**Background**

Survey and inspection crews carry cameras and measuring heads to roofs, masts and field edges. They need an electric octocopter with a closed body that wipes clean and shows no loose wiring. It travels assembled in a van and flies many short sorties a day. We expect to build 200 a year.

**Goals**

- Carry 2.5 kg, with full thrust at least 1.8 times the loaded weight.
- Hover for 15 minutes without payload.
- Weigh 6.5 kg ready to fly, without payload.
- Come down under control, fully loaded, after one drive stops.
- Survive a fully loaded touchdown at 1 m/s with the rotors cut, on ground where the feet slide or grip.
- Change the battery without tools and with the payload left on.
- Cut drive power by hand from outside.
- Let the operator's workshop replace a broken arm with hand tools.

**Constraints**

- 1100 mm class, measured between opposite rotor axes. With propellers fitted it must lie within a 1650 mm circle and stand no more than 500 mm high.
- Existing payloads bolt to four M4 threads on a 100 mm square. Each may fill 150 x 150 mm, 200 mm deep, below that face. They plug into an M8 A-coded socket with four contacts: 22.2 V at up to 3 A, and a serial link.
- Crews own chargers for six-cell, 22.2 V packs.
- Summer sun, drizzle and raised dust, 0 to 40 °C. No IP rating is asked.
- Radio control and telemetry over 1 km in clear sight.
- Parts and assembly at or below 3,500 euros per aircraft, with at most 40,000 euros of tooling.
- We have an assembly hall and a general workshop. Regional suppliers offer machining, sheet and tube work, castings, forgings, plastics, rubber, composites, coatings and electronics.

The designer's answer:

**What the air and the ground ask**

The aircraft should weigh 6.5 kg, but my parts add up to about 7.3 kg without some 0.3 kg of leads. I size everything for 9.8 kg with payload, or 96 N, and leave the leads to the margins. A reserve of 1.8 needs 173 N, or 22 N a rotor. I take 24 N.

Touchdown is the other load case. At 1 m/s the aircraft brings 0.5 x 9.8 x 1² = 4.9 J, and the ground may hold the feet so that splayed legs can't spread.

**Eight rotors in one plane**

On a 1100 mm circle neighbouring axes are 421 mm apart. Propellers of 381 mm leave 40 mm between tips and sweep 1481 mm. The alternative is four coaxial pairs. The 1650 mm limit allows them 550 mm propellers, and four such discs give 0.95 m² against 0.91 m² for my eight. That gains almost nothing, and the lower propellers would turn in disturbed air near the hands that fit the payload. The flat ring wins.

The van takes the aircraft open, so folding hinges would only add mass and play at the most heavily bent place. The arms are fixed, but each comes out of its clamp.

**Drive**

At 24 N a propeller needs about 0.55 N m at 6500 rpm. A 380 rpm/V motor gives 0.025 N m per ampere, so that is 22 A, its limit. Without load it would reach 22.2 x 380 = 8440 rpm, so it drives the propeller directly, without a reducer. In loaded hover each rotor lifts 12 N and needs 0.28 N m, against 0.35 N m rated. If one drive stops, the two nearest on each side go to 17 N, the opposite one to 14 N and the two beside that to 7 N. That still adds up to 96 N and balances tilt and yaw. The busiest need 0.39 N m, which is above their rating, so their heating over a full descent must be tested. The thrust passes through a shaft clip into the lower of two 4 x 11 x 4 mm ball bearings, for which 24 N is light.

The motor sits in a pod moulded in glass-filled nylon. At 1,600 a year the pod and its cap earn moulds. The motor screws to an aluminium bulkhead, so plastic can't creep under its screws. The cap turns with the motor, and twelve vanes under it draw air up through the pod.

**Arms and core**

Each arm is 32 x 0.8 mm aluminium tube. Thrust acts 419 mm outside the clamp: 10.1 N m, or about 17 MPa. Stiffness sets the diameter. The tip lifts 0.9 mm at full thrust, where a 24 mm tube of the same wall would lift 2.2 mm. The tube also hides the motor and lamp leads.

Carbon tube of the same size would save about 0.28 kg over eight arms. The cost limit decides for aluminium here, if the buyer accepts the mass. The two 2 mm frames stay aluminium in any case: the lower one spreads the controllers' heat, and nuts are clinched into the upper one.

A milled clamp with two slit rings holds each root between the frames. Two dowels set its bearing: one in a round hole, the other in a slot that takes up the tolerance on their distance.

**Getting the battery in**

A pack of 16 Ah measures 190 x 76 x 65 mm. From below, the payload is in the way. From the side, two arm sockets leave only 106 - 36 = 70 mm between them at the body's wall, before any door frame. So the pack drops in from above. Its diagonal is 205 mm, and the opening is 218 mm across, with screw ears that stay clear of the pack's ends. The lid is a bayonet with a 12 degree turn. Ramps draw it onto a foam gasket, and a sprung catch locks it until a sealed button is pushed.

**A skin that lets radio through**

The body is 1.6 mm ASA, which stands sunlight and passes radio. The foil aerials lie inside the lower shell, below both metal frames. Injection moulds for shells this wide would eat the tooling budget at 200 a year, so shells, lid and belly cover are vacuum-formed, trimmed and painted. The shells part at the arms' axes, so each leaves its form in one pull and closes round arms already fitted. Their sockets clear the arms by 0.6 mm, so foam tape seals the gap and thrust stays out of the skin.

**Landing on feet that stick**

Plain sprung legs work only while the skids slide apart. Where turf holds them they become props, and 3 mm of give would mean an average of 4.9 / 0.003 = 1,600 N. I let the whole gear rise 14 mm in four sockets against cellular polyurethane buffers. Together they press with 240 N as fitted, more than the weight, so the aircraft stands on firm stops. They reach 960 N at full stroke. On a straight line between those values, and with the weight pushing on over the stroke, the landing uses 11 mm and peaks near 820 N. I size for 900 N with 0.3 of it as drag.

If the skids do slide, each leg carries 225 N at 174 mm from its socket: 39 N m, or about 795 MPa in a 10 x 0.8 mm tube. That needs 42CrMo4, hardened and tempered to a yield of some 1200 MPa. Each pair of legs is one bent bow.

Drag pitches the aircraft onto its front pads. With the centre of mass taken at 330 mm, one pad carries about 360 N, which puts 225 MPa into the 16 x 1 mm skid at the tee. I use 7075. The bows lie 32 mm below that centre and 124 mm apart, so each front leg carries 225 + 270 x 32 / 124 / 2 = 260 N, and 67 N of drag. Together they bring the bow to about 950 MPa, still under its yield. The tees are investment castings in A356, because a bored barrel with a blended neck wastes much bar if milled.

**Power, leads and air**

Eight 40 A controllers hang under the lower frame, which spreads their heat. A 50 mm fan draws air in at the keel through a gauze and blows it past them. Three phase leads and a lamp lead run down each arm, through a grommet, to that arm's controller. A round distribution board feeds all eight, each through its own fast 30 A fuse. With the main fuse alone, one shorted controller could stop every drive. The branch fuse carries the drive's 22 A and melts long before the slow 125 A main one, so only that drive stops. A single 5 V regulator could take all the avionics with it, so the board has two of 3 A. Each feeds them through a diode and cuts itself off at overvoltage, and either can carry their 1 A alone. The battery's plus lead passes a fused arming plug, pulled from below, which cuts every drive. The battery's leads stay to the rear. The compass sits forward, on a laminate shelf under the lid. Motors, propellers, controllers, fuses, regulators, radios, fan, buffers and connectors are bought.

**Order of work**

Clamps, controllers, the gear's sockets and board go on the lower frame; the upper frame closes over them with its wiring loom and avionics. Finished arms slide in, are locked and pinched, and plug in. Tray, shells, gear, payload plate and belly cover follow, then propellers, battery and lid.

**Check against the brief**

- Class and size: met; 1100 mm between axes, 1481 mm swept, 438 mm high.
- Payload: met for 2.5 kg and its interfaces. There are 254 mm under the face, and 240 mm with the gear fully risen. The legs leave about 232 mm of width at the top.
- Thrust: met by sum, 192 / 99 = 1.9 with the leads' weight, but for seconds only. Eight drives then draw 8 x 22 = 176 A through a slow 125 A fuse, or 176 / 125 = 1.4 times its rating. Such fuses usually carry that for tens of seconds, and a larger one would no longer protect the leads. If it melts in the air, every drive stops, so before release all fuses, contacts and leads must be tested hot at 176 A, for longer than full thrust may last.
- Hover: to be tested. Four fifths of 355 Wh at 1.1 kW gives 15.5 minutes.
- Mass: missed, about 7.3 kg plus some 0.3 kg of leads against 6.5 kg. Metal in the frames, arms and gear is the cause. Carbon arms would take off only about 0.3 kg of the 1.1 kg excess, so I ask the buyer: may it weigh 7.6 kg, or shall I price carbon arms for 7.3 kg with leads?
- One drive stopped: thrust suffices; control and the motors' heat are to be tested.
- Landing: the sums hold; a drop test must confirm them. Above about 1.2 m/s on held skids the bows hit the ends of their slots.
- Battery change and power cut by hand: met. The arming plug disconnects within 10 mm, but on its way out it passes the largest payload with only 1 mm to spare. The hand reaches it under the propellers, so the transmitter's switch must stop them first. If the buyer wants to cut power while they turn, the plug needs a pull cord or another place.
- Arm change: met with hand tools, but slowly. The payload, belly cover and upper shell come off, and the seam's sealant is cut and laid anew.
- Closed body, no loose wiring: met. The belly's openings face down, except that the legs' slots climb its flank.
- Drizzle, dust, sun and heat: to be tested.
- Radio over 1 km: to be tested.
- 22.2 V packs: met; the pack has six cells, as the chargers need.
- Cost and tooling: not costed. Aluminium tube and plate, formed skins and few moulds serve them, but quotes must show before release whether they keep to 3,500 euros an aircraft and 40,000 euros of tooling.

The model below doesn't have this change yet:

- Mass: the arms wait for the buyer's answer.

design.py (build123d, millimetres) builds the pieces and their assembly, and ends with product, the parts list, where each made piece names the folder of its shop programs. Its other words: bodies: what moves as one, the first standing still; joins: how the copies of a body hold; joints: a tree, each at 0 in the pose drawn; stops: copies that meet at the end of a range; springs: their two ends; cables: drawn only; order: each copy with the way it comes from, and how far; show: about six seconds of the product at work; along: threaded on before the wire is fixed; in_place: wound, tied or threaded where it sits; limbs: a latch, tab or flap that bends as part of its piece; carries: the load of its use; yearly: how many are made in a year; spec: the ratings, loads, sizes and flows of such a product; turn: leaves its place by turning; drives: what moves each axis; tools: tool points with their payload; balances: it walks, flies, swims or balances. Part 1 of 3:

FILE: design.py
"""Eight-rotor industrial drone with a closed dome body. The nose points to -y, between the two red arms."""

from functools import cache
from math import atan2, cos, degrees, pi, radians, sin, sqrt, tan

from build123d import *


# ---- Layout. Heights on the body, arms and pods count from the plane of the arms' axes.
ROTORS = 8
ROTOR_R = 550
ARM_PLANE = 358  # over the floor
SECTOR = 360 / ROTORS
BEARINGS = [-90 - SECTOR / 2 - SECTOR * k for k in range(ROTORS)]  # clockwise from the nose
AXES, DIAGONALS = [0, 90, 180, 270], [45, 135, 225, 315]  # the bays between the arms
BLADE_ANGLES = [-7, 6, -10, 7, -7, 10, -6, 7]
M3_CLEAR, M4_CLEAR, M3_CORE = 3.4, 4.5, 2.5
INSERT_D, INSERT_L, INSERT_HOLE, INSERT_BOSS = 4, 4, 5, 9  # heat-set M3 inserts: the hole's depth, the boss's width
CLINCH_NUT, CLINCH_SHANK = (6.3, 1.5), (4.2, 0.9)  # self-clinching M3 nuts
BOND = 0.15  # epoxy line, a side
TAPE = 1  # mat and thermal pads
DRAFT = 1

# ---- Body: (radius, height) from the keel to the foot of the crown, then over the crown
KEEL, BELLY_SEAM, LID_SEAM = -101, -60, 45
CROWN_FOOT = (101, 64)
FLANK = [(0, KEEL), (40, -98), (76, -88), (100, -75.5), (118, BELLY_SEAM), (131, -41), (137, -22), (139, 0), (137, 20), (127, LID_SEAM), (120, 52.5), CROWN_FOOT]
CROWN = [CROWN_FOOT, (96, 69.5), (84, 74.5), (66, 77.3), (35, 79.3), (0, 80)]
CROWN_BLEND = 5
WALL, FORM_R = 1.6, 2.5
SEAM_GAP, REBATE = 0.5, WALL + 1  # sealant fills the gap between the shells; the belly cover lies in the rebate
LID_GAP, LID_REBATE = 1, WALL + 2  # the lid floats on its gasket, and its rim stays clear of the shell
ARM_SEAL, ARM_SEAL_R = (6, 1), 162.5  # foam tape round each arm, which the socket squeezes to 0.6; its outer edge
SOCKET_D, SOCKET_END, SOCKET_FLARE = 36.4, 163, 26  # a wall and its play larger than the arms, so that thrust stays out of the shells
TONGUE_R, TONGUE_Z, TONGUE_T, TONGUE_ARC = 137, (-9, 5), 1.5, 12  # bonded in the lower shell, they locate the upper one
UPPER_POST_R, UPPER_POST_L, EAR_W, EAR_FILLET = 106, 30, 12, 2.5  # each shell is screwed to four posts by the ears of its flange
LOWER_POST_R, LOWER_POST_L, LOWER_POST_ANGLES = 104, 40, [0, 102, 180, 270]  # the rear one stands beside the arming socket
FLANGE_R, HATCH_R = 109, 108  # openings: for the battery, and to the speed controllers and the power board
HOOK_AT, LID_TURN = 8, 12  # bayonet: turn the lid clockwise between both palms until the catch clicks
HOOK_R, HOOK_W, HOOK_T, HOOK_REACH, HOOK_RING_R, HOOK_PLAY = 105.8, 15, 2.5, 112, 99, 0.8
TOE_T, TOE_RAMP, LUG_W, LUG_Z = 4, (9, 2.2), 6, 46  # the ramps draw the lid down by 1.4, with 0.8 to spare; the catch stands behind a lug
CATCH_AT, CATCH_R, CATCH_PLAY, CATCH_OPEN = 138, 105.8, 0.3, 6  # at the left rear; a push of 2 on its button bends it aside by this angle
LEAF_T, LEAF_Z, LEAF_ROOT, CATCH_POST, CATCH_FOOT = 3, (30, 42), -22, 4, (92, -4, 3)
TOOTH_AT, TOOTH_L, TOOTH_LAND, TOOTH_TOP = 12, 8, 1.5, 52  # it overlaps the lug by 2.2
CATCH_SCREWS, CATCH_ROD = [(96, -8), (96, -17)], (4, 6)
BUTTON_AT, BUTTON_LEAN = (132.4, 35.5), 23  # on the upper shell, square to its wall
BUTTON_HOLE, BUTTON_FLANGE, BUTTON_D, BUTTON_OUT, BUTTON_IN, BUTTON_LIP, BUTTON_GRIP = 12, 15, 7, 2.5, 5, 1, 0.3
GASKET_Z, GASKET_T = (47, 51), 3  # squeezed by a third, with about 25 N; its slip skin lets the lid turn with 2 N m
BELLY_SCREW_R, BELLY_SCREWS, BELLY_EAR_W = 98, [62, 118, 247, 293], 20  # uneven, so that the cover goes on one way only
RIVET_NUT_HOLE, RIVET_NUT_HEAD, RIVET_NUT_THREAD = 5, (8, 0.8), (3.2, 6.9)  # M3, as set
DIMPLE_D, DIMPLE_DRAFT, DIMPLE_EDGE, WELL_AT, WELL_Z, WELL_D = 11, 15, 2, (-82, 0), -74, 20  # sunk in the cover: for its screws, and for the payload's socket
BOW_WAY_W, BOW_WAY_END, SHELL_WAY, COVER_WAY = 16, 112, 74.5, 84.5  # the bows rise in these ways; where they begin in shell and cover
FAN, FAN_PITCH, FAN_HOLE, FAN_BORE, FAN_HUB, FAN_STRUT, FAN_BLADES = (50, 15), 40, 4.3, 47.2, 25, 2.2, 7
FAN_Z, DUCT_R, DUCT_FOOT = -89, 32, 6
FILTER_T, GAUZE, DRAIN_D, DRAIN_R = 1.5, (0.5, 4), 4, 42  # a gauze under the fan stops grit and spray; drains round the duct
DUCT_Z = FAN_Z - FILTER_T
VENTS, VENT, INLET_R, OUTLET_R = 16, (20, 4), 20, 88  # air comes in at the keel and leaves under the speed controllers
PAYLOAD_WAY_D = 12
ARMING_WINDOW_W, ARMING_PLAY = 50, 3  # 23 of room on each side of the tab, for finger and thumb; at each end of the plug

# ---- Frames and root clamps
PLATE_T = 2
FRAME_R, FRAME_Z = 134, 19
FRAME_TOP = FRAME_Z + PLATE_T
FLANGE_TOP, HATCH_Z = FRAME_TOP + UPPER_POST_L + WALL, -FRAME_TOP - LOWER_POST_L - WALL  # the shells' flanges, outside
BELLY_SEAT = HATCH_Z - RIVET_NUT_HEAD[1] - WALL
ROOT_R = 108  # where the arm begins
CLAMP_L, CLAMP_RING, CLAMP_WEB, CLAMP_SIDES, CLAMP_SLIT = 24, 6, 12, (-19, 22.5), 1
CLAMP_PLAY, CLAMP_STOP, LEAD_IN = 0.08, 1, 0.5  # the arm slides in against a shoulder
CLAMP_R = ROOT_R - CLAMP_STOP + CLAMP_L / 2
CLAMP_ROWS = (-15.5, 19.5)  # screws of the fixed side; pinch screws across the slit
FIXED_HOLES, PINCH_HOLES = ([(side * (CLAMP_L - CLAMP_RING) / 2, y) for side in (-1, 1)] for y in CLAMP_ROWS)
DOWEL_HOLES, BASE_HOLES = [FIXED_HOLES[0], PINCH_HOLES[1]], [FIXED_HOLES[1], PINCH_HOLES[0]]  # in the lower frame
CLAMP_THREAD, PINCH_THREAD, CORE_DEPTH = 7, 10, 9
DOWEL_D, DOWEL_L, DOWEL_FIT, DOWEL_CORE, DOWEL_REAM = 3, 8, 0.02, 2.8, 6.5  # tight in the clamp, free in the frame
DOWEL_SLOT = (4, 3.05)  # the outer dowel places the clamp; the inner one only turns it, in a slot of the frame that takes up their distance
GROMMET, MAIN_GROMMET, COAX_GROMMET = (16, 13, 19), (20, 17, 23), (10, 7.5, 13)  # hole, bore, flange
GROMMET_LIP, GROMMET_BARB = 1.5, (0.4, 3)
PHASE_GROMMET_R, MAIN_WAY, SIGNAL_WAYS = 104, (0, 54), [(30, -56), (0, -54)]  # the last in the upper and in the lower frame
COAX_WAYS = [(-120, -14), (-14, -120), (120, -14)]
UPPER_WINDOW = ((-18, 66), (68, 26))
LOWER_WINDOWS = [((0, 0), 44), ((-55, 0), 26), ((55, 0), 26), ((0, -83), 26)]

# ---- Arms and pods
ARM_D, ARM_WALL = 32, 0.8
NECK_END = 38  # from the motor's axis
ARM_L = ROTOR_R - NECK_END - ROOT_R
ARM_HOLE, KEY_SLOT, KEY_L, POD_RIVET_AT, POD_RIVET_GRIP = 3.2, 5, 8, 17, 2.6  # for the lock screw, the pod's key and its rivet
POD_R, POD_END_R, POD_BOTTOM, POD_RIM, POD_EDGE = 30, 28.8, -18, 17.5, 3
POD_BORE_R, POD_FLOOR = 27.1, 2
NECK_FLARE = 36
SPIGOT_D, SPIGOT_L, SPIGOT_BORE = ARM_D - 2 * (ARM_WALL + BOND), 25, 27.2
TOWER_R, TOWER_D = 23, 8  # under the bulkhead's screws
POD_VENT_R, POD_VENT_W, POD_VENT_ARC, POD_KEY_WAY = 21, 6, 36, 7  # cooling air and drains
CAP_T, CAP_GAP, CAP_EDGE, CAP_PLAY = 1.5, 2.5, 0.9, 0.1
VANES, VANE_R, VANE_T, CAP_PEG = 12, (11, 26), 1.2, (2.4, 1.3)  # the cap turns with the motor as a radial fan, which blows out at the gap
BULKHEAD_T, BULKHEAD_D, BULKHEAD_BORE, BULKHEAD_VENT = 2, 53, 12, (20, 8)
LAMP_D, LAMP_DOME, LAMP_HOLE, LAMP_L = 11, 5, 8, 5.5

# ---- Motor, a 4114 outrunner. Its heights count from its mounting face.
MOTOR_Z, MOTOR_H = -8, 32
MOTOR_PCD, MOTOR_BASE_D, MOTOR_BASE_T = 25, 40, 4
MOTOR_HOLES = [(x * MOTOR_PCD / sqrt(8), y * MOTOR_PCD / sqrt(8)) for x in (-1, 1) for y in (-1, 1)]
COLUMN_D, COLUMN_BORE = 15, 9.5
STATOR_D, STACK, STACK_Z, TEETH, TOOTH_W, YOKE_R, SHOE_T = 41, 14, 8, 12, 3, 10, 1.2
COIL_W, COIL_R, COIL_END = 5.6, (11.5, 18.6), 2
BELL_D, BELL_WALL, BELL_Z, BELL_TOP, POLES, AIR_GAP = 46.4, 1.5, (6.5, 23.5), 26.5, 14, 0.3
MAGNET_GAP = 2.5  # between neighbours; the bell's steel wall carries their flux from pole to pole
SEAT_D, SEAT_THREAD, SHAFT_D, SHAFT_Z = 18, 5.5, 4, (0.4, 37.5)
BELL_VENT_R, BELL_VENT = (SEAT_D + STATOR_D) / 4, (8, 9)
BALL_BEARING = (4, 11, 4)  # 694ZZ
INNER_RING_D = 6.2
BALL_BEARING_Z = (2, STACK_Z + STACK - BALL_BEARING[2])
CLIP_GROOVE, CLIP_D, CLIP_T = 3.2, 7, 0.6  # DIN 6799

# ---- Propeller, bought in carbon and balanced, 15 x 5.5 inch, on the usual seat: reamed 4 mm pilot and two M3 at 12 mm
HUB_D, HUB_T, PROP_PITCH_HOLES, PROP_HOLE, PILOT_HOLE = 23, 3.5, 12, 3.3, 4.02
PROP_HOLES = [(x * PROP_PITCH_HOLES / 2, 0) for x in (-1, 1)]
BLADE = [  # radius, chord, thickness, blade angle, height of the pitch axis: coned so that the blade's own pull balances its thrust
    (5, 17, 2.6, 0, 1.8), (17, 15.5, 2.6, 1, 1.8), (30, 15, 2.8, 9, 1.5), (43, 23, 2.7, 17, 1.9), (57, 31, 2.5, 18.5, 2.5),
    (75, 35.5, 2.3, 16.5, 3), (97, 36, 2.1, 13, 3.5), (120, 34, 1.9, 10.5, 4), (143, 29.5, 1.7, 9, 4.5),
    (162, 23, 1.5, 8, 5), (176, 16, 1.3, 7.2, 5.3), (185, 10.5, 1.1, 7, 5.6), (190.5, 6, 0.9, 7, 5.8)]
PITCH_AXIS, CAMBER, TRAILING_EDGE = 0.45, 0.65, 0.4
PROP_PLATE_D, PROP_PLATE_T, PROP_PLATE_EDGE = 19, 2, 0.5

# ---- Landing gear
TRACK, BOW_Y, SPLAY = 458, 62, 24
PAD_D, PAD_L, PAD_BORE, PAD_EDGE, PAD_GROOVES, GROOVE_W, GROOVE_DEPTH = 25, 104, 15, 2, 3, 4, 1.2
SKID_D, SKID_WALL, SKID_L = 16, 1, 436
SKID_Z = PAD_D / 2
BOW_D, BOW_WALL, BOW_BEND = 10, 0.8, 25
BOW_Z = ARM_PLANE + BELLY_SEAM
BOW_KNEE = TRACK / 2 - (BOW_Z - SKID_Z) * tan(radians(SPLAY))
SLEEVE_D, SLEEVE_BORE, SLEEVE_L = 13, 9, 19
TEE_D, TEE_L, TEE_H, TEE_NECK, TEE_BLEND = 20, 28, 33, (16, 13.6), 2  # the neck at the skid's axis and at its mouth; the strut goes through it and stands on the skid
TEE_BORES = (SKID_D + 2 * BOND, BOW_D + 2 * BOND)
RIVET_D, RIVET_HOLE, RIVET_HEAD, TEE_SEAT = 3, 3.1, 6.3, 10.3  # on the tee's inner side, clear of the ground
TEE_RIVET_GRIP = TEE_SEAT - SKID_D / 2 + SKID_WALL
END_CAP_D, END_CAP_T, END_PLUG_D, END_PLUG_L = 20, 2.5, SKID_D - 2 * (SKID_WALL + BOND), 10
BUMPER_D, BUMPER_L, BUMPER_STEM, BUMPER_BARB = 10, 11, (5, 8), 5.6
# Each bow rises in two sockets, against buffers that take a landing whether the skids slide or stick
STRUT_SOCKET_X, STRUT_SOCKET_D, STRUT_BORE, STRUT_EAR_D, STRUT_SLOT, STROKE = 55, 21.5, 18, 7, 11, 14
STRUT_SOCKET_H = -FRAME_TOP - BELLY_SEAM
STRUT_SCREWS, STRUT_THREAD, STRUT_CORE = 25, 8, 10
SHOE_PLAY, SHOE_Z, SADDLE_PLAY = 0.4, (-4.5, 7.5), 0.3
BOW_PIN_D, BOW_PIN_L, BOW_PIN_WALL, BOW_PIN_SLOT, PIN_NOTCH = 3, 16, 0.3, 0.36, 3.6  # ISO 13337; it keeps the bow from sliding sideways and lets it rock
BUFFER_D, BUFFER_FREE, BUFFER_L = 15, 35, STRUT_SOCKET_H - SHOE_Z[1]  # 60 N as fitted, 240 N at the end of the stroke

# ---- Battery: it drops through the lid's opening into a fixed tray
BATTERY = (190, 76, 65)  # packs are sold up to 5 longer and 2 wider, and swell
TRAY_INSIDE, TRAY_CORNER, TRAY_PLAY = (198, 84), 9, 0.4
TRAY_Z, TRAY_RIM, TRAY_FLARE = -14.5, 30, (1.5, 6)  # the flared mouth leads the pack past the upper frame's edge
TRAY_FOOT, TRAY_RIBS, TRAY_WINDOW, TRAY_WINDOWS = (80, 10), (60, 3), (38, 24), [-70, -26, 26, 70]
END_PAD, END_PAD_Z, END_PAD_RAMP = (5, 40, 28), -6, 12  # soft foam on the tray's ends takes up the pack's length
BATTERY_Z = TRAY_Z + WALL + TAPE
STRAP_X, STRAP_W, STRAP_T = 28, 16, 1.5

# ---- Payload face, hung from the lower frame on rubber that is squeezed between washers, so that it can't tear off
PAYLOAD_POST, PAYLOAD_POST_L = 40, 50
DAMPER_D, DAMPER_H, DAMPER_NECK, DAMPER_BORE, WASHER = 12, 6.5, 9, 6, (12, 4.3, 1)
DAMPER_TOP = -FRAME_TOP - PAYLOAD_POST_L - WASHER[2]
DAMPER_STACK = 2 * DAMPER_H + PLATE_T
PAYLOAD_SQUARE, PAYLOAD_PLATE, PAYLOAD_WINDOW = 100, 116, 74  # four M4 on a 100 mm square, just below the keel
PAYLOAD_Z = DAMPER_TOP - DAMPER_H - PLATE_T
CLINCH_D, CLINCH_HOLE, CLINCH_L = 7.1, 7, 25
PAYLOAD_SOCKET, PAYLOAD_FLANGE, PAYLOAD_NUT, PAYLOAD_PLUG = (10, 12), (13, 3), (12, 2.5), (8, 5.4, 7)  # M8 A-coded socket to IEC 61076-2-104

# ---- Power, under the lower frame and to the rear, far from the compass
ESC, ESC_R = (55, 25, 10), 97.5
ESC_Z = -FRAME_TOP - TAPE
TIE_W, TIE_T, TIE_SLOT = 3.6, 1.2, (5, 2.4)
BOARD_D, BOARD_T, BOARD_SPACER, BOARD_SQUARE, BOARD_HOLE = 100, 2, 10, 45, 3.2  # M3 on a 45 mm square
BOARD_Z, BOARD_NOTCH = -FRAME_TOP - BOARD_SPACER, (57, 12)  # it hangs with its parts down; the main leads pass the notch
BRANCH_R, BRANCH_PITCH, BRANCH_HOLE, BRANCH_H = 40, 5, 1.9, 5.2  # XT30 sockets
BRANCH_FUSE, BRANCH_FUSE_R = (3, 10, 3), 34.5  # one across each arm's line, between the terminals and the XT30 sockets
REGULATOR, REGULATOR_AT = (20, 12, 5), (14, -8)  # a pair, either of which can feed the avionics
THROTTLE_PLUG, SMALL_PLUG_H = (42, 11), 4.2  # JST GH sockets; this one along and beside its arm's line
BOARD_PLUGS = {"signal": (0, -27), "power": (0, -35), "sensor": (0, 9), "fan": (-43, 0), "payload": (39, 0)}
TERMINAL, TERMINAL_W, TERMINAL_H, TERMINAL_PINS = (9, 22), 13, 10, (5, 2.54, 1.5)  # press-fit M5 terminals for the main leads' lugs: rows, pitch and hole of their pins
# Both sockets, the current sensor and their leads are one loom, soldered on the bench, which is laid on the upper frame's underside
MAIN_SOCKET_AT, MAIN_SOCKET, MAIN_NOSE, MAIN_BACK = (56, 67), (36, 16), (31, 11), 8  # its mouth comes up through the frame, beside the battery
ARMING_AT, ARMING_SOCKET, ARMING_NOSE, ARMING_BACK = (0, 91), (30, 16), (25, 13), 4  # shorter and wider, so neither plug enters the other's socket
ARMING_POST_L, SOCKET_PLAY = 30, 0.5  # it hangs on two posts, and its mouth goes down through the lower frame
SOCKET_L, SOCKET_FLANGE, SOCKET_SCREWS, SOCKET_EAR = 28, 4, 30, 7
NOSE_L, PIN_PITCH, PLUG_GRIP = 10, 14, 0.05
MAIN_Z, ARMING_Z = FRAME_Z - SOCKET_FLANGE, FRAME_Z - ARMING_POST_L  # the backs of their flanges
PLUG_H, ARMING_TAB = 20, (22, 4, 29)
MAIN_LEAD_D, MAIN_LEAD_BEND, MAIN_LEAD_Z = 6.5, 20, 13
SENSOR, SENSOR_BORE, SENSOR_AT = (10, 18, 16), 8, 15.5  # on the lead to the arming socket, this far from the battery's

# ---- Avionics, on the upper frame in front of the battery
CONTROLLER, CONTROLLER_Y = (36, 44, 15), -70
MOUNT, MOUNT_PITCH = (10, 10, 6), (24, 32)  # soft foam: the controller rings at 36 Hz, well under the rotors' 62 to 108
CONTROLLER_Z = FRAME_TOP + MOUNT[2]
RECEIVER, RECEIVER_AT = (47, 33, 15), (-61, -64)
RADIO, RADIO_AT = (48, 28, 11), (68, -62)
SHELF_POST, SHELF_POST_L, SHELF_T = (27, -72), 35, 2
SHELF_Z = FRAME_TOP + SHELF_POST_L
GNSS_D, GNSS_H, GNSS_Y = 42, 10, -66
AERIAL_Z, AERIAL_T, CONTROL_AERIAL, TELEMETRY_AERIAL = (-50, -40), 0.4, 22, 36  # foils in the lower shell, below the metal frames; their arcs

UP = (Align.CENTER, Align.CENTER, Align.MIN)
DOWN = (Align.CENTER, Align.CENTER, Align.MAX)
FLIP = Rot(180, 0, 0)
FAR = 200  # reaches right through the body


def corners(x, y):
    return [(sx * x, sy * y) for sy in (-1, 1) for sx in (-1, 1)]


def polar(radius, angles):
    return [(radius * cos(radians(angle)), radius * sin(radians(angle))) for angle in angles]


def at_roots(points):
    """Points of a root clamp, in all eight places."""
    return [tuple(Vector(CLAMP_R + x, y).rotate(Axis.Z, bearing))[:2] for bearing in BEARINGS for x, y in points]


UPPER_POSTS, LOWER_POSTS, BELLY_NUTS = polar(UPPER_POST_R, AXES), polar(LOWER_POST_R, LOWER_POST_ANGLES), polar(BELLY_SCREW_R, BELLY_SCREWS)
HOOKS, BAYS = [angle + HOOK_AT for angle in AXES], sorted(AXES + DIAGONALS)
LOCK_HOLES, TOWERS, FAN_HOLES = at_roots([(0, 0)]), polar(TOWER_R, DIAGONALS), corners(FAN_PITCH / 2, FAN_PITCH / 2)
BOARD_HOLES = corners(BOARD_SQUARE / 2, BOARD_SQUARE / 2)
STRUT_SOCKETS = corners(STRUT_SOCKET_X, BOW_Y)
STRUT_HOLES = [(x, y + side * STRUT_SCREWS / 2) for x, y in STRUT_SOCKETS for side in (-1, 1)]
MAIN_HOLES = [(MAIN_SOCKET_AT[0], MAIN_SOCKET_AT[1] + side * SOCKET_SCREWS / 2) for side in (-1, 1)]
ARMING_HOLES = [(ARMING_AT[0] + side * SOCKET_SCREWS / 2, ARMING_AT[1]) for side in (-1, 1)]
CATCH_HOLES = [tuple(Vector(point).rotate(Axis.Z, CATCH_AT))[:2] for point in CATCH_SCREWS]
LUGS = [angle + CATCH_AT + degrees((TOOTH_AT - CATCH_PLAY - LUG_W / 2) / CATCH_R) for angle in AXES]  # the lid goes on in four ways
UPPER_NUTS = LOCK_HOLES + CATCH_HOLES
SHELF_POSTS = [(side * SHELF_POST[0], SHELF_POST[1]) for side in (-1, 1)]
PAYLOAD_POSTS, PAYLOAD_HOLES = corners(PAYLOAD_POST, PAYLOAD_POST), corners(PAYLOAD_SQUARE / 2, PAYLOAD_SQUARE / 2)
SIDES = [1 if (bearing + SECTOR / 2) % 90 else -1 for bearing in BEARINGS]  # the side of each arm on which its leads go down


# ======== The body's skin, from which shells, lid and belly cover are cut

@cache
def meridian():
    with BuildLine() as line:
        Spline(*FLANK, tangents=[(1, 0), (-0.9, 0.45)], tangent_scalars=(1, 1))
        Spline(*CROWN, tangents=[(-0.6, 0.8), (-1, 0)], tangent_scalars=(1, 1))
        fillet(line.vertices().sort_by_distance(CROWN_FOOT)[0], CROWN_BLEND)
    return line.edges().sort_by(lambda edge: edge.center().Y)


@cache
def section(inset):
    """Half the body's cross-section, that far inside the skin."""
    flank, blend, crown = (curve if (curve @ 1).Y > (curve @ 0).Y else curve.reversed() for curve in meridian())
    stations = [*((flank, sin(pi * k / 48)) for k in range(24)), (blend, 0.5), *((crown, 1 - cos(pi * k / 32)) for k in range(1, 17))]
    points = [curve @ t + (curve % t).rotate(Axis.Z, 90) * inset for curve, t in stations]
    with BuildSketch() as half:
        with BuildLine():
            Spline(points, tangents=[(1, 0), (-1, 0)], tangent_scalars=(1, 1))
            Line(points[-1], points[0])
        make_face()
    return half.sketch


def slab(low, high):
    with BuildSketch() as strip:
        Polygon((0, low), (FAR, low), (FAR, high), (0, high), align=None)
    return strip.sketch


def band(outer, inner, low, high):
    """The strip between two depths under the skin and two heights."""
    with BuildSketch() as strip:
        add(slab(low, high))
        add(section(outer), mode=Mode.INTERSECT)
        add(section(inner), mode=Mode.SUBTRACT)
    return strip.sketch


@cache
def dome(inset):
    with BuildPart() as solid:
        with BuildSketch(Plane.XZ):
            add(section(inset))
        revolve(axis=Axis.Z)
    return solid.part


@cache
def hull(inset):
    """What both shells enclose: the body between its flanges, rebated for lid and belly cover, with eight flared sockets."""
    with BuildPart() as solid:
        with BuildSketch(Plane.XZ) as half:
            add(section(inset) & slab(BELLY_SEAM + inset, LID_SEAM - inset))
            add(section(inset + REBATE) & slab(HATCH_Z + inset, 0))
            add(section(inset + LID_REBATE) & slab(0, FLANGE_TOP - inset))
            fillet(half.vertices().filter_by(lambda corner: corner.X > 1), FORM_R)
        revolve(axis=Axis.Z)
        with PolarLocations(SOCKET_END + inset, ROTORS, BEARINGS[0]):
            Cylinder(SOCKET_D / 2 - inset, SOCKET_END - ROOT_R, rotation=(0, 90, 0), align=DOWN)
        roots = solid.edges(Select.NEW).filter_by(GeomType.BSPLINE).filter_by(lambda edge: edge.bounding_box().size.Z < 2 * SOCKET_D)
        fillet(roots, SOCKET_FLARE + inset)
    return solid.part


def turned(angles):
    return [Rot(0, 0, angle) for angle in angles]


def eared(radius, *ears):
    """A round opening into which ears reach: (the screws' radius, their angles, width)."""
    with BuildSketch() as opening:
        Circle(radius)
        for screw_r, angles, width in ears:
            with Locations(*turned(angles)), Locations((screw_r + width, 0)):
                SlotCenterToCenter(2 * width, width, mode=Mode.SUBTRACT)
        fillet(opening.vertices().filter_by(lambda corner: abs(corner.center().length - radius) < 0.01), EAR_FILLET)
    return opening.sketch


def bow_ways(start):
    """Round the bows' rubber sleeves, where they cross the belly's seam."""
    with BuildSketch() as ways:
        with Locations(*corners((start + BOW_WAY_END) / 2, BOW_Y)):
            SlotOverall(BOW_WAY_END - start, BOW_WAY_W)
    return ways.sketch


def upper_shell_cuts():
    with BuildSketch() as cuts:
        add(eared(FLANGE_R, (UPPER_POST_R, AXES, EAR_W)))
        with Locations(*turned(angle + LID_TURN for angle in HOOKS)), Locations((HOOK_R, 0)):  # the lid's hooks pass here
            RectangleRounded(2 * (HOOK_REACH + HOOK_PLAY - HOOK_R), HOOK_W + 4 * HOOK_PLAY, EAR_FILLET)
        with Locations(*UPPER_POSTS):
            Circle(M3_CLEAR / 2)
    return cuts.sketch


def button_plane():
    """On the shell's outside; z points out."""
    return Plane(Rot(0, 0, CATCH_AT) * Location((BUTTON_AT[0], 0, BUTTON_AT[1]), (0, 90 - BUTTON_LEAN, 0)))


def make_upper_shell():
    with BuildPart() as shell:
        add(hull(0))
        add(hull(WALL), mode=Mode.SUBTRACT)
        split(bisect_by=Plane.XY.offset(SEAM_GAP / 2))
        extrude(upper_shell_cuts(), amount=FAR, dir=(0, 0, 1), mode=Mode.SUBTRACT)
        with Locations(button_plane()):
            Cylinder(BUTTON_HOLE / 2, 4 * WALL, mode=Mode.SUBTRACT)
    return shell.part


def lower_shell_cuts():
    with BuildSketch() as cuts:
        add(eared(HATCH_R, (LOWER_POST_R, LOWER_POST_ANGLES, EAR_W), (BELLY_SCREW_R, BELLY_SCREWS, BELLY_EAR_W)))
        add(bow_ways(SHELL_WAY))
        for points, diameter in ((LOWER_POSTS, M3_CLEAR), (BELLY_NUTS, RIVET_NUT_HOLE)):
            with Locations(*points):
                Circle(diameter / 2)
    return cuts.sketch


def make_lower_shell():
    with BuildPart() as shell:
        add(hull(0))
        add(hull(WALL), mode=Mode.SUBTRACT)
        split(bisect_by=Plane.XY.offset(-SEAM_GAP / 2), keep=Keep.BOTTOM)
        extrude(lower_shell_cuts(), amount=FAR, dir=(0, 0, -1), mode=Mode.SUBTRACT)
    return shell.part


def make_seam_tongue():
    """On the body's wall, from +x on."""
    with BuildPart() as tongue:
        with BuildSketch(Plane.XZ):
            with Locations((TONGUE_R, TONGUE_Z[0])):
                Rectangle(TONGUE_T, TONGUE_Z[1] - TONGUE_Z[0], align=(Align.MAX, Align.MIN))
        revolve(axis=Axis.Z, revolution_arc=TONGUE_ARC)
    return tongue.part


def make_seam_seal():
    """The bead between the shells' rims in the rear bay, from one socket's end to the next, wiped flush."""
    with BuildPart() as bead:
        add(hull(0))
        add(hull(WALL), mode=Mode.SUBTRACT)
        with BuildSketch(Plane.XY.offset(-SEAM_GAP / 2)):
            Polygon((0, 0), *polar(FAR, [90 - SECTOR / 2, 90 + SECTOR / 2]), align=None)
        extrude(amount=SEAM_GAP, mode=Mode.INTERSECT)
    return bead.part


def make_lid():
    with BuildPart() as lid:
        with BuildSketch(Plane.XZ):
            add(band(0, WALL, LID_SEAM + LID_GAP, FAR))
        revolve(axis=Axis.Z)
    return lid.part


def make_lid_hook():
    """All four hooks on one ring, which centres itself in the crease of the lid's crown and is bonded there. Their toes lie under the shell's flange."""
    top, (run, rise), half, seat = FLANGE_TOP - WALL, TOE_RAMP, HOOK_W / 2, WALL + BOND
    with BuildPart() as hook:
        with BuildSketch(Plane.XZ):
            add(band(seat, seat + WALL, top, FAR))
            with Locations((HOOK_RING_R, 0)):
                Rectangle(HOOK_R + HOOK_T - HOOK_RING_R, FAR, align=Align.MIN, mode=Mode.INTERSECT)
        revolve(axis=Axis.Z)
        for angles, width, foot in ((HOOKS, HOOK_W, top - TOE_T), (LUGS, LUG_W, LUG_Z)):
            with BuildPart(mode=Mode.PRIVATE) as leg:
                with BuildSketch(Plane.XZ):
                    with Locations((HOOK_R, foot)):
                        Rectangle(HOOK_T, FAR, align=Align.MIN)
                    add(section(seat), mode=Mode.INTERSECT)
                revolve(axis=Axis.Z, revolution_arc=degrees(width / HOOK_R))
            with Locations(*turned(angle - degrees(width / HOOK_R) / 2 for angle in angles)):
                add(leg.part)
        with BuildPart(mode=Mode.PRIVATE) as toe:
            with BuildSketch(Plane.YZ.offset(HOOK_R + HOOK_T / 2)):
                Polygon((-half, top - TOE_T), (half, top - TOE_T), (half, top), (run - half, top), (-half, top - rise), align=None)
            extrude(amount=HOOK_REACH - HOOK_R - HOOK_T / 2)
        with Locations(*turned(HOOKS)):
            add(toe.part)
    return hook.part


def make_lid_catch():
    """Its rod points along +x to the button. A lug of the closing lid bends the leaf inward by the tooth's ramp, and is then held by its square face."""
    (low, high), (foot_r, foot_end, foot_t), (rod_w, rod_h) = LEAF_Z, CATCH_FOOT, CATCH_ROD
    back, face, end, corner = CATCH_R - LEAF_T / 2, CATCH_R + LEAF_T / 2, TOOTH_AT + TOOTH_L, (Align.MIN, Align.MIN, Align.MIN)
    stub = Vector(BUTTON_AT[0], 0, BUTTON_AT[1]) - Vector(1, 0, 0).rotate(Axis.Y, -BUTTON_LEAN) * (BUTTON_IN - BUTTON_D / 2)
    with BuildPart() as catch:
        with Locations((foot_r, LEAF_ROOT - CATCH_POST, FRAME_TOP)):
            Box(face - foot_r, foot_end - LEAF_ROOT + CATCH_POST, foot_t, align=corner)
            Box(face - foot_r, CATCH_POST, high - FRAME_TOP, align=corner)
        with Locations((back, LEAF_ROOT, low)):
            Box(LEAF_T, TOOTH_AT - LEAF_ROOT, high - low, align=corner)
        fillet(catch.edges().filter_by(Axis.Z).sort_by_distance((back, LEAF_ROOT, (low + high) / 2))[0], LEAF_T)
        with BuildSketch(Plane.XY.offset(low)):
            Polygon((back - 1, TOOTH_AT), (face, TOOTH_AT), (face, TOOTH_AT + TOOTH_LAND), (back - 1, end), (back - 2, end), align=None)
        extrude(amount=TOOTH_TOP - low)
        with Locations((face, 0, stub.Z)):
            Box(stub.X - BUTTON_D / 2 - face, rod_w, rod_h, align=(Align.MIN, Align.CENTER, Align.CENTER))
        with Locations(*[(x, y, FRAME_TOP) for x, y in CATCH_SCREWS]):
            Cylinder(M3_CLEAR / 2, foot_t, align=UP, mode=Mode.SUBTRACT)
    return catch.part


def make_catch_button():
    """A closed silicone cap on a thin web, which snaps into a wall under z = 0."""
    hole, knob, lip = BUTTON_HOLE / 2 + BUTTON_GRIP, BUTTON_D / 2, BUTTON_LIP
    with BuildPart() as button:
        with BuildSketch(Plane.XZ):
            with BuildLine():
                stub = RadiusArc((0, -BUTTON_IN), (knob, knob - BUTTON_IN), -knob)
                Polyline(stub @ 1, (knob, lip), (hole - lip, lip / 3), (hole - lip, -WALL - 1.5 * lip), (hole - lip / 3, -WALL - 1.5 * lip), (hole + lip / 2, -WALL), (hole, -WALL),
                         (hole, 0), (BUTTON_FLANGE / 2, 0), (BUTTON_FLANGE / 2, lip / 2), (hole - lip, lip), (knob, 1.7 * lip), (knob - lip, BUTTON_OUT), (0, BUTTON_OUT), stub @ 0)
            make_face()
        revolve(axis=Axis.Z)
    return button.part


def make_lid_gasket():
    with BuildPart() as gasket:
        with BuildSketch(Plane.XZ):
            add(band(LID_REBATE - GASKET_T, LID_REBATE, *GASKET_Z))
        revolve(axis=Axis.Z)
    return gasket.part


@cache
def belly(inset):
    """The dome with its dimples."""
    with BuildPart() as solid:
        add(dome(inset))
        for points, floor, diameter in ((BELLY_NUTS, BELLY_SEAT, DIMPLE_D), ([WELL_AT], WELL_Z, WELL_D)):
            with BuildPart(mode=Mode.PRIVATE) as dimple:
                with BuildSketch(Plane.XY.offset(floor + inset)):
                    Circle(diameter / 2 + inset * tan(radians(45 - DIMPLE_DRAFT / 2)))
                extrude(amount=KEEL - floor, taper=-DIMPLE_DRAFT)
                fillet(dimple.edges().group_by(Axis.Z)[-1], DIMPLE_EDGE / 2 + inset)
            with Locations(*points):
                add(dimple.part, mode=Mode.SUBTRACT)
            fillet(solid.edges(Select.NEW).filter_by(GeomType.BSPLINE), DIMPLE_EDGE + WALL - inset)
    return solid.part


def belly_cover_cuts():
    with BuildSketch() as cuts:
        with PolarLocations(INLET_R, VENTS, 180 / VENTS):
            SlotOverall(*VENT)
        with Locations(*turned([0, 270])), Locations((OUTLET_R, 0)), GridLocations(0, 2.5 * VENT[1], 1, 5):
            SlotOverall(*VENT)
        with Locations(ARMING_AT):
            RectangleRounded(ARMING_WINDOW_W, ARMING_SOCKET[0] + 2 * ARMING_PLAY, 8)
        add(bow_ways(COVER_WAY))
        for points, diameter in ((BELLY_NUTS, M3_CLEAR), (polar(DRAIN_R, AXES), DRAIN_D), (PAYLOAD_HOLES, PAYLOAD_WAY_D), ([WELL_AT], PAYLOAD_SOCKET[0] + 0.2)):
            with Locations(*points):
                Circle(diameter / 2)
    return cuts.sketch


def make_belly_cover():
    """Carries the fan and the payload's socket, and comes off for service only."""
    with BuildPart() as cover:
        add(belly(0))
        add(belly(WALL), mode=Mode.SUBTRACT)
        split(bisect_by=Plane.XY.offset(BELLY_SEAM - SEAM_GAP), keep=Keep.BOTTOM)
        extrude(belly_cover_cuts(), amount=FAR, dir=(0, 0, -1), mode=Mode.SUBTRACT)
    return cover.part


def make_fan_duct():
    """Its foot is bonded into the keel, round the inlet slots."""
    seat = WALL + BOND
    with BuildPart() as duct:
        with BuildSketch(Plane.XZ):
            add(band(seat, seat + WALL, KEEL, DUCT_Z))
            with Locations((DUCT_R, 0)):
                Rectangle(DUCT_FOOT, FAR * 2, align=(Align.MIN, Align.CENTER), mode=Mode.INTERSECT)
            Polygon((FAN_BORE / 2, DUCT_Z), (FAN_BORE / 2, DUCT_Z - WALL), (DUCT_R, DUCT_Z - WALL), (DUCT_R, KEEL), (DUCT_R + WALL, KEEL), (DUCT_R + WALL, DUCT_Z), align=None)
            add(section(seat), mode=Mode.INTERSECT)
        revolve(axis=Axis.Z)
        with Locations(*[(x, y, DUCT_Z) for x, y in FAN_HOLES]):
            Cylinder(INSERT_BOSS / 2, INSERT_HOLE, align=DOWN)
            Cylinder(INSERT_D / 2, INSERT_HOLE, align=DOWN, mode=Mode.SUBTRACT)
    return duct.part


# ======== Frames and arms

def tray_plan(outset):
    with BuildSketch() as plan:
        RectangleRounded(TRAY_INSIDE[0] + 2 * outset, TRAY_INSIDE[1] + 2 * outset, TRAY_CORNER + outset)
    return plan.sketch


def make_upper_frame():
    with BuildPart() as frame:
        with BuildSketch():
            Circle(FRAME_R)
            add(tray_plan(WALL + TRAY_PLAY), mode=Mode.SUBTRACT)
            for points, diameter in ((at_roots(FIXED_HOLES + PINCH_HOLES) + SHELF_POSTS + UPPER_POSTS + MAIN_HOLES + ARMING_HOLES, M3_CLEAR), (UPPER_NUTS, CLINCH_SHANK[0]),
                                     (SIGNAL_WAYS[:1], GROMMET[0]), (COAX_WAYS, COAX_GROMMET[0])):
                with Locations(*points):
                    Circle(diameter / 2, mode=Mode.SUBTRACT)
            with Locations(MAIN_SOCKET_AT):
                RectangleRounded(MAIN_SOCKET[0] + 2 * SOCKET_PLAY, MAIN_SOCKET[1] + 2 * SOCKET_PLAY, 3, mode=Mode.SUBTRACT)
            with Locations(UPPER_WINDOW[0]):
                SlotOverall(*UPPER_WINDOW[1], mode=Mode.SUBTRACT)
        extrude(amount=PLATE_T)
    return frame.part


def dowel_slot():
    """For the inner dowel of a clamp on +x. It points at the outer dowel."""
    (x, y), (outer_x, outer_y) = DOWEL_HOLES
    with BuildSketch() as slot:
        with Locations((CLAMP_R + x, y)):
            SlotOverall(*DOWEL_SLOT, rotation=degrees(atan2(outer_y - y, outer_x - x)))
    return slot.sketch


def make_lower_frame():
    with BuildPart() as frame:
        with BuildSketch():
            Circle(FRAME_R)
            for points, diameter in ((at_roots(BASE_HOLES) + STRUT_HOLES + BOARD_HOLES + LOWER_POSTS + corners(*TRAY_FOOT), M3_CLEAR), (PAYLOAD_POSTS, M4_CLEAR),
                                     (at_roots(DOWEL_HOLES[1:]), DOWEL_D + DOWEL_FIT), (COAX_WAYS, COAX_GROMMET[0]),
                                     (polar(PHASE_GROMMET_R, DIAGONALS) + SIGNAL_WAYS[1:], GROMMET[0]), ([MAIN_WAY], MAIN_GROMMET[0]),
                                     *(([centre], diameter) for centre, diameter in LOWER_WINDOWS)):
                with Locations(*points):
                    Circle(diameter / 2, mode=Mode.SUBTRACT)
            with Locations(*turned(BEARINGS)):
                add(dowel_slot(), mode=Mode.SUBTRACT)
            with PolarLocations(ESC_R, ROTORS, BEARINGS[0]), GridLocations(0, ESC[1] + TIE_T, 1, 2):
                Rectangle(*TIE_SLOT, mode=Mode.SUBTRACT)
            with Locations(ARMING_AT):
                RectangleRounded(ARMING_SOCKET[1] + 2 * SOCKET_PLAY, ARMING_SOCKET[0] + 2 * SOCKET_PLAY, 3, mode=Mode.SUBTRACT)
        extrude(amount=PLATE_T)
    return frame.part


def make_root_clamp():
    """Two slit rings on a pair of webs, round an arm that runs along x. The pinch screws draw the rings shut on the tube."""
    inner, bore = -CLAMP_L / 2, (ARM_D + CLAMP_PLAY) / 2
    with BuildPart() as clamp:
        with BuildSketch(Plane.YZ):
            with Locations((sum(CLAMP_SIDES) / 2, 0)):
                Rectangle(CLAMP_SIDES[1] - CLAMP_SIDES[0], 2 * FRAME_Z)
        extrude(amount=CLAMP_L / 2, both=True)
        with BuildSketch():
            Polygon((inner, 0), (inner, ARM_D / 2 - ARM_WALL), (inner + CLAMP_STOP, ARM_D / 2 - ARM_WALL), (inner + CLAMP_STOP, bore),
                    (-inner - LEAD_IN, bore), (-inner, bore + LEAD_IN), (-inner, 0), align=None)
        revolve(axis=Axis.X, mode=Mode.SUBTRACT)
        with Locations((0, 0, CLAMP_WEB / 2), (0, 0, -CLAMP_WEB / 2 - FRAME_Z)):
            Box(CLAMP_L - 2 * CLAMP_RING, FAR, FRAME_Z, align=UP, mode=Mode.SUBTRACT)
        Box(CLAMP_L, FAR, CLAMP_SLIT, align=(Align.CENTER, Align.MIN, Align.CENTER), mode=Mode.SUBTRACT)
        with Locations(*PINCH_HOLES):
            Cylinder(M3_CLEAR / 2, FRAME_Z, align=UP, mode=Mode.SUBTRACT)
            Cylinder(1.5, PINCH_THREAD, align=DOWN, mode=Mode.SUBTRACT)  # M3
            Cylinder(M3_CORE / 2, FRAME_Z, align=DOWN, mode=Mode.SUBTRACT)
        with Locations(*[Pos(x, y, FRAME_Z) for x, y in FIXED_HOLES], *[Pos(x, y, -FRAME_Z) * FLIP for x, y in BASE_HOLES]):
            Cylinder(1.5, CLAMP_THREAD, align=DOWN, mode=Mode.SUBTRACT)  # M3
            Cylinder(M3_CORE / 2, CORE_DEPTH, align=DOWN, mode=Mode.SUBTRACT)
        with Locations(*[(x, y, -FRAME_Z) for x, y in DOWEL_HOLES]):
            Cylinder((DOWEL_D - DOWEL_FIT) / 2, DOWEL_REAM, align=UP, mode=Mode.SUBTRACT)
            Cylinder(DOWEL_CORE / 2, DOWEL_L, align=UP, mode=Mode.SUBTRACT)
    return clamp.part


def make_arm():
    """From its root at x = 0 out to the pod."""
    with BuildPart() as arm:
        with BuildSketch(Plane.YZ):
            Circle(ARM_D / 2)
            Circle(ARM_D / 2 - ARM_WALL, mode=Mode.SUBTRACT)
        extrude(amount=ARM_L)
        with Locations((CLAMP_R - ROOT_R, 0, 0)):  # the lock screw enters the upper hole; the lower one drains
            Cylinder(ARM_HOLE / 2, 2 * ARM_D, mode=Mode.SUBTRACT)
        with BuildSketch():
            with Locations((ARM_L, 0)):
                SlotOverall(2 * KEY_L, KEY_SLOT)
            with Locations((ARM_L - POD_RIVET_AT, 0)):
                Circle(ARM_HOLE / 2)
        extrude(amount=-ARM_D, mode=Mode.SUBTRACT)
    return arm.part


def pod_bore():
    """The room in the pod's neck, as the mould's slide forms it."""
    with BuildPart() as bore:
        with BuildSketch(Plane.YZ.offset(-NECK_END - SPIGOT_L)):
            Circle(SPIGOT_BORE / 2)
        extrude(amount=NECK_END + SPIGOT_L - TOWER_R + 2, taper=DRAFT * 0.6)
    return bore.part


def pod_room():
    with BuildPart() as room:
        with BuildSketch(Plane.XY.offset(POD_RIM)):
            Circle(POD_BORE_R)
        extrude(amount=POD_BOTTOM + POD_FLOOR - POD_RIM, taper=DRAFT * 0.7)
        fillet(room.edges().group_by(Axis.Z)[0], POD_EDGE - POD_FLOOR)
    return room.part


def pod_moulding():
    """Round the motor's axis; the neck points to -x."""
    floor, ledge = POD_BOTTOM + POD_FLOOR, MOTOR_Z - BULKHEAD_T
    with BuildPart() as pod:
        with BuildSketch() as neck:
            with BuildLine():
                flare = JernArc((-NECK_END, ARM_D / 2), (1, 0), NECK_FLARE, 30)
                Polyline(flare @ 1, ((flare @ 1).X, 0), (-NECK_END - SPIGOT_L, 0), (-NECK_END - SPIGOT_L, SPIGOT_D / 2 - 0.5),
                         (-NECK_END - SPIGOT_L + 1, SPIGOT_D / 2), (-NECK_END, SPIGOT_D / 2), flare @ 0)
            make_face()
        revolve(neck.sketch.rotate(Axis.X, 60), axis=Axis.X)
        with Locations((0, 0, POD_BOTTOM + 0.3)):
            Box(FAR, FAR, POD_RIM - POD_BOTTOM - 0.6, align=UP, mode=Mode.INTERSECT)
    with BuildPart() as cup:
        with BuildSketch(Plane.XZ) as barrel:
            with BuildLine():
                ThreePointArc((POD_END_R, POD_BOTTOM), (POD_R, 0), (POD_END_R, -POD_BOTTOM))
                Polyline((POD_END_R, -POD_BOTTOM), (0, -POD_BOTTOM), (0, POD_BOTTOM), (POD_END_R, POD_BOTTOM))
            make_face()
            split(bisect_by=Plane.XZ.offset(-POD_RIM))
            fillet(barrel.vertices().group_by(Axis.Y)[0].sort_by(Axis.X)[-1], POD_EDGE)
        revolve(axis=Axis.Z)
        add(pod.part)
        with BuildSketch(Plane.XY.offset(-ARM_D / 2 + 0.2)):  # key in the arm's slot
            with Locations((-NECK_END - KEY_L / 2 + 1, 0)):
                RectangleRounded(KEY_L, KEY_SLOT - 0.3, 2.2)
        extrude(amount=2)
        add(pod_room(), mode=Mode.SUBTRACT)
        add(pod_bore(), mode=Mode.SUBTRACT)
        with BuildSketch(Plane.XY.offset(ledge)):
            with Locations(*TOWERS):
                Circle(TOWER_D / 2)
        extrude(amount=floor - ledge - 0.5, taper=-DRAFT)
        with Locations(*[(x, y, ledge) for x, y in TOWERS]):
            Cylinder(INSERT_D / 2, INSERT_HOLE, align=DOWN, mode=Mode.SUBTRACT)
        with BuildSketch(Plane.XY.offset(POD_BOTTOM)):
            Circle(LAMP_HOLE / 2)
            with Locations(*MOTOR_HOLES):
                Circle(POD_KEY_WAY / 2)  # the motor's screws pass
            with PolarLocations(0, 4):
                SlotArc(Edge.make_circle(POD_VENT_R, start_angle=-POD_VENT_ARC / 2, end_angle=POD_VENT_ARC / 2), POD_VENT_W)
        extrude(amount=POD_FLOOR, mode=Mode.SUBTRACT)
    return cup.part


def make_pod():
    with BuildPart() as pod:
        add(pod_moulding())
        with Locations((-NECK_END - POD_RIVET_AT, 0, 0)):
            Cylinder(RIVET_HOLE / 2, ARM_D, align=DOWN, mode=Mode.SUBTRACT)
    return pod.part


def make_pod_cap():
    """Round the motor's seat, whose face is at z = 0. Its vanes stand on the bell and the propeller's hub nips it, outside the screws' clamp."""
    rim, bell = POD_RIM + CAP_GAP - MOTOR_Z - MOTOR_H, BELL_TOP - MOTOR_H
    bore, (peg_d, peg_l) = (SEAT_D + CAP_PLAY) / 2, CAP_PEG
    with BuildPart() as cap:
        with BuildSketch(Plane.XY.offset(bell)):
            with PolarLocations(sum(VANE_R) / 2, VANES, 180 / VANES):
                Rectangle(VANE_R[1] - VANE_R[0], VANE_T)
        extrude(amount=-bell, taper=-DRAFT)
        with BuildSketch(Plane.XY.offset(bell - peg_l)):  # pegs in two of the bell's vents drive it
            with Locations(*corners((BELL_VENT[1] - peg_d - 3 * CAP_PLAY) / 2, BELL_VENT_R)):
                Circle(peg_d / 2)
        extrude(amount=peg_l - bell, taper=-DRAFT)
        with Locations((0, 0, -CAP_T / 2)):
            Cone(POD_END_R + 2 * (POD_END_R - HUB_D / 2), HUB_D / 2, 3 * (-rim - CAP_T), align=DOWN, mode=Mode.INTERSECT)
        with BuildSketch(Plane.XZ) as half:
            Polygon((bore, -CAP_T), (HUB_D / 2, -CAP_T), (POD_BORE_R, rim), (POD_END_R, rim), (POD_END_R - 0.1, rim + CAP_T), (HUB_D / 2 + 0.5, 0), (bore, 0), align=None)
            fillet(half.vertices().sort_by(Axis.X)[-2], CAP_EDGE)
        revolve(axis=Axis.Z)
    return cap.part

def make_bulkhead():
    with BuildPart() as bulkhead:
        with BuildSketch():
            Circle(BULKHEAD_D / 2)
            Circle(BULKHEAD_BORE / 2, mode=Mode.SUBTRACT)
            with Locations(*MOTOR_HOLES, *TOWERS):
                Circle(M3_CLEAR / 2, mode=Mode.SUBTRACT)
            with PolarLocations(BULKHEAD_VENT[0] - 1, 3, -90, 270):
                SlotOverall(*BULKHEAD_VENT, rotation=90, mode=Mode.SUBTRACT)
            with Locations((-BULKHEAD_D / 2, 0)):
                SlotOverall(BULKHEAD_VENT[0] + BULKHEAD_VENT[1] / 2, 2 * BULKHEAD_VENT[1], mode=Mode.SUBTRACT)  # way for the lamp's lead
        extrude(amount=BULKHEAD_T)
    return bulkhead.part


# ======== Propellers

def mean_line(station, u, hand):
    """On the cambered middle of a blade's section, u of the way from the leading to the trailing edge."""
    radius, chord, thick, angle, height = station
    ahead, camber = (PITCH_AXIS - u) * chord, CAMBER * thick * min(1, angle / BLADE[-1][3])
    return Vector(radius, hand * ahead * cos(radians(angle)), height + ahead * sin(radians(angle)) + 4 * camber * u * (1 - u))


def aerofoil(station, hand):
    def point(u, side):
        half = sqrt(u) * (1.3 * station[2] * (1 - u) + TRAILING_EDGE / 2 * u ** 1.5)
        return mean_line(station, u, hand) + Vector(0, 0, side * half)

    steps = list(range(9))
    back, face = (Edge.make_spline([point((k / 8) ** 2, side) for k in steps], parameters=steps) for side in (1, -1))
    return Face(Wire([back, face, Edge.make_line(point(1, 1), point(1, -1))]))


def propeller(hand):
    """hand 1 turns anticlockwise, seen from above."""
    with BuildPart() as prop:
        blade = loft([aerofoil(station, hand) for station in BLADE])
        add(blade.rotate(Axis.Z, 180))
        Cylinder(HUB_D / 2, HUB_T, rotation=(0, 0, 90), align=UP)
        Cylinder(PILOT_HOLE / 2, 3 * HUB_T, mode=Mode.SUBTRACT)
        with Locations(*PROP_HOLES):
            Cylinder(PROP_HOLE / 2, 3 * HUB_T, mode=Mode.SUBTRACT)
    return prop.part


def make_propeller_ccw():
    return propeller(1)


def make_propeller_cw():
    return propeller(-1)


def make_propeller_plate():
    with BuildPart() as plate:
        Cylinder(PROP_PLATE_D / 2, PROP_PLATE_T, align=UP)
        chamfer(plate.edges().group_by(Axis.Z)[-1], PROP_PLATE_EDGE)
        Cylinder(PILOT_HOLE / 2, 3 * PROP_PLATE_T, mode=Mode.SUBTRACT)
        with Locations(*PROP_HOLES):
            Cylinder(PROP_HOLE / 2, 3 * PROP_PLATE_T, mode=Mode.SUBTRACT)
    return plate.part


# ======== Landing gear

def bow_path():
    """From one tee over the top, at z = 0, to the other."""
    foot = (TRACK / 2 - SKID_D / 2 * sin(radians(SPLAY)), SKID_Z + SKID_D / 2 * cos(radians(SPLAY)) - BOW_Z)
    with BuildLine(Plane.XZ) as path:
        FilletPolyline((-foot[0], foot[1]), (-BOW_KNEE, 0), (BOW_KNEE, 0), foot, radius=BOW_BEND)
    return path.wire()


def make_bow():
    """A left and a right strut in one tube."""
    path = bow_path()
    with BuildPart() as bow:
        with BuildSketch(Plane(path @ 0, z_dir=path % 0)):
            Circle(BOW_D / 2)
            Circle(BOW_D / 2 - BOW_WALL, mode=Mode.SUBTRACT)
        sweep(path=path)
        with Locations((-STRUT_SOCKET_X, 0), (STRUT_SOCKET_X, 0)):
            Cylinder(BOW_PIN_D / 2, 2 * BOW_D, rotation=(90, 0, 0), mode=Mode.SUBTRACT)
    return bow.part


def make_bow_sleeve():
    """Round the right-hand knee of a bow."""
    knee = bow_path().edges().filter_by(GeomType.CIRCLE).sort_by(Axis.X)[-1]
    knee = knee.trim(0, SLEEVE_L / knee.length)
    with BuildPart() as sleeve:
        with BuildSketch(Plane(knee @ 0, z_dir=knee % 0)):
            Circle(SLEEVE_D / 2)
            Circle(SLEEVE_BORE / 2, mode=Mode.SUBTRACT)
        sweep(path=knee)
    return sleeve.part


def strut_plan():
    """An oval flange, with its two screws along y."""
    ring, ear, pitch = STRUT_SOCKET_D / 2, STRUT_EAR_D / 2, STRUT_SCREWS / 2
    way = Vector(sqrt(pitch ** 2 - (ring - ear) ** 2), ring - ear) / pitch
    with BuildSketch() as plan:
        with BuildLine():
            side = CenterArc((0, 0), ring, 0, degrees(atan2(way.Y, way.X)))
            flank = Line(side @ 1, Vector(0, pitch) + way * ear)
            RadiusArc(flank @ 1, (0, pitch + ear), -ear)
            mirror(about=Plane.YZ)
            mirror(about=Plane.XZ)
        make_face()
    return plan.sketch


def make_strut_socket():
    """Hangs from the lower frame. The bow runs along x through the origin, and rises in the slot; the bore holds shoe and buffer."""
    foot = -BOW_D / 2
    with BuildPart() as socket:
        with BuildSketch(Plane.XY.offset(foot)):
            add(strut_plan())
            Circle(STRUT_BORE / 2, mode=Mode.SUBTRACT)
        extrude(amount=STRUT_SOCKET_H - foot)
        with Locations((0, 0, foot)):
            Box(2 * STRUT_SOCKET_D, STRUT_SLOT, BOW_D + STROKE, align=UP, mode=Mode.SUBTRACT)
        with Locations(Pos(0, 0, STRUT_SOCKET_H), Pos(0, 0, foot) * FLIP), GridLocations(0, STRUT_SCREWS, 1, 2):
            Cylinder(1.5, STRUT_THREAD, align=DOWN, mode=Mode.SUBTRACT)  # M3
            Cylinder(M3_CORE / 2, STRUT_CORE, align=DOWN, mode=Mode.SUBTRACT)
    return socket.part


def make_strut_cap():
    """Shuts the socket's slot under the bow."""
    with BuildPart() as cap:
        with BuildSketch():
            add(strut_plan())
            with GridLocations(0, STRUT_SCREWS, 1, 2):
                Circle(M3_CLEAR / 2, mode=Mode.SUBTRACT)
        extrude(amount=PLATE_T)
    return cap.part


def make_bow_shoe():
    """Sits astride the bow and its pin, and slides in the socket, so that the steel never rubs on aluminium."""
    (low, high), saddle = SHOE_Z, BOW_D + SADDLE_PLAY
    with BuildPart() as shoe:
        with Locations((0, 0, low)):
            Cylinder((STRUT_BORE - SHOE_PLAY) / 2, high - low, align=UP)
        chamfer(shoe.edges().group_by(Axis.Z)[-1], LEAD_IN)
        for plane, width, top in ((Plane.YZ, saddle, BOW_D / 2), (Plane.XZ, PIN_NOTCH, BOW_PIN_D)):
            with BuildSketch(plane):
                with Locations((0, top - BOW_D)):
                    SlotOverall(2 * BOW_D, width, rotation=90)
            extrude(amount=STRUT_BORE, both=True, mode=Mode.SUBTRACT)
    return shoe.part


def make_bow_pin():
    """Along y."""
    with BuildPart() as pin:
        with BuildSketch(Plane.XZ):
            Circle(BOW_PIN_D / 2)
            Circle(BOW_PIN_D / 2 - BOW_PIN_WALL, mode=Mode.SUBTRACT)
            Rectangle(BOW_PIN_D, BOW_PIN_SLOT, align=(Align.MIN, Align.CENTER), mode=Mode.SUBTRACT)
        extrude(amount=BOW_PIN_L / 2, both=True)
    return pin.part


def make_landing_buffer():
    """As fitted."""
    with BuildPart() as buffer:
        Cylinder(BUFFER_D / 2, BUFFER_L, align=UP)
        chamfer(buffer.edges().filter_by(GeomType.CIRCLE), 1)
    return buffer.part


def make_skid():
    with BuildPart() as skid:
        with BuildSketch(Plane.XZ):
            Circle(SKID_D / 2)
            Circle(SKID_D / 2 - SKID_WALL, mode=Mode.SUBTRACT)
        extrude(amount=SKID_L / 2, both=True)
        with Locations((0, -BOW_Y), (0, BOW_Y)):
            Cylinder(RIVET_HOLE / 2, SKID_D, rotation=(0, 90, 0), align=UP, mode=Mode.SUBTRACT)
    return skid.part


def tee_body():
    """The skid runs along y, the strut comes down along z, and the rivet comes from +x."""
    with BuildPart() as tee:
        Cylinder(TEE_D / 2, TEE_L, rotation=(90, 0, -90))
        chamfer(tee.edges().filter_by(GeomType.CIRCLE), 0.6)
        Cone(TEE_NECK[0] / 2, TEE_NECK[1] / 2, TEE_H, align=UP)
        fillet(tee.edges(Select.NEW), TEE_BLEND)
        Cylinder(RIVET_HEAD / 2 + 0.4, TEE_SEAT, rotation=(0, 90, 0), align=UP)  # flat for the rivet's head
    return tee.part


def make_tee():
    with BuildPart() as tee:
        add(tee_body())
        Cylinder(TEE_BORES[0] / 2, TEE_L, rotation=(90, 0, 0), mode=Mode.SUBTRACT)
        with Locations((0, 0, TEE_H)):
            CounterSinkHole(TEE_BORES[1] / 2, TEE_BORES[1] / 2 + LEAD_IN, TEE_H, 90)
        Cylinder(RIVET_HOLE / 2, TEE_D, rotation=(0, 90, 0), align=UP, mode=Mode.SUBTRACT)
    return tee.part


def make_pad():
    """Along z, from its outer end."""
    with BuildPart() as pad:
        with BuildSketch(Plane.XZ) as half:
            with Locations((PAD_BORE / 2, 0)):
                Rectangle((PAD_D - PAD_BORE) / 2, PAD_L, align=Align.MIN)
            fillet(half.vertices().group_by(Axis.X)[-1], PAD_EDGE)
            with Locations((PAD_D / 2, PAD_L / 2)), GridLocations(0, PAD_L / (PAD_GROOVES + 1), 1, PAD_GROOVES):
                RectangleRounded(2 * GROOVE_DEPTH, GROOVE_W, 1, mode=Mode.SUBTRACT)
        revolve(axis=Axis.Z)
    return pad.part


def make_end_cap():
    """Its flange stands on z = 0, its plug points down."""
    with BuildPart() as cap:
        Cylinder(END_CAP_D / 2, END_CAP_T, align=UP)
        chamfer(cap.edges().group_by(Axis.Z)[-1], 0.5)
        Cylinder(END_PLUG_D / 2, END_PLUG_L, align=DOWN)
        chamfer(cap.edges().group_by(Axis.Z)[0], 0.8)
        Cylinder(BUMPER_STEM[0] / 2, 3 * END_PLUG_L, mode=Mode.SUBTRACT)
    return cap.part


def make_bumper():
    with BuildPart() as bumper:
        Cylinder(BUMPER_D / 2, BUMPER_L, align=UP)
        fillet(bumper.edges().group_by(Axis.Z)[-1], BUMPER_D / 2 - 1)
        Cylinder(BUMPER_STEM[0] / 2, BUMPER_STEM[1], align=DOWN)
        chamfer(bumper.edges().group_by(Axis.Z)[0], 0.8)
        with Locations((0, 0, -BUMPER_STEM[1] / 4), (0, 0, -BUMPER_STEM[1] / 2)):
            Cone(BUMPER_STEM[0] / 2 - 0.1, BUMPER_BARB / 2, 1.6, align=DOWN)
    return bumper.part
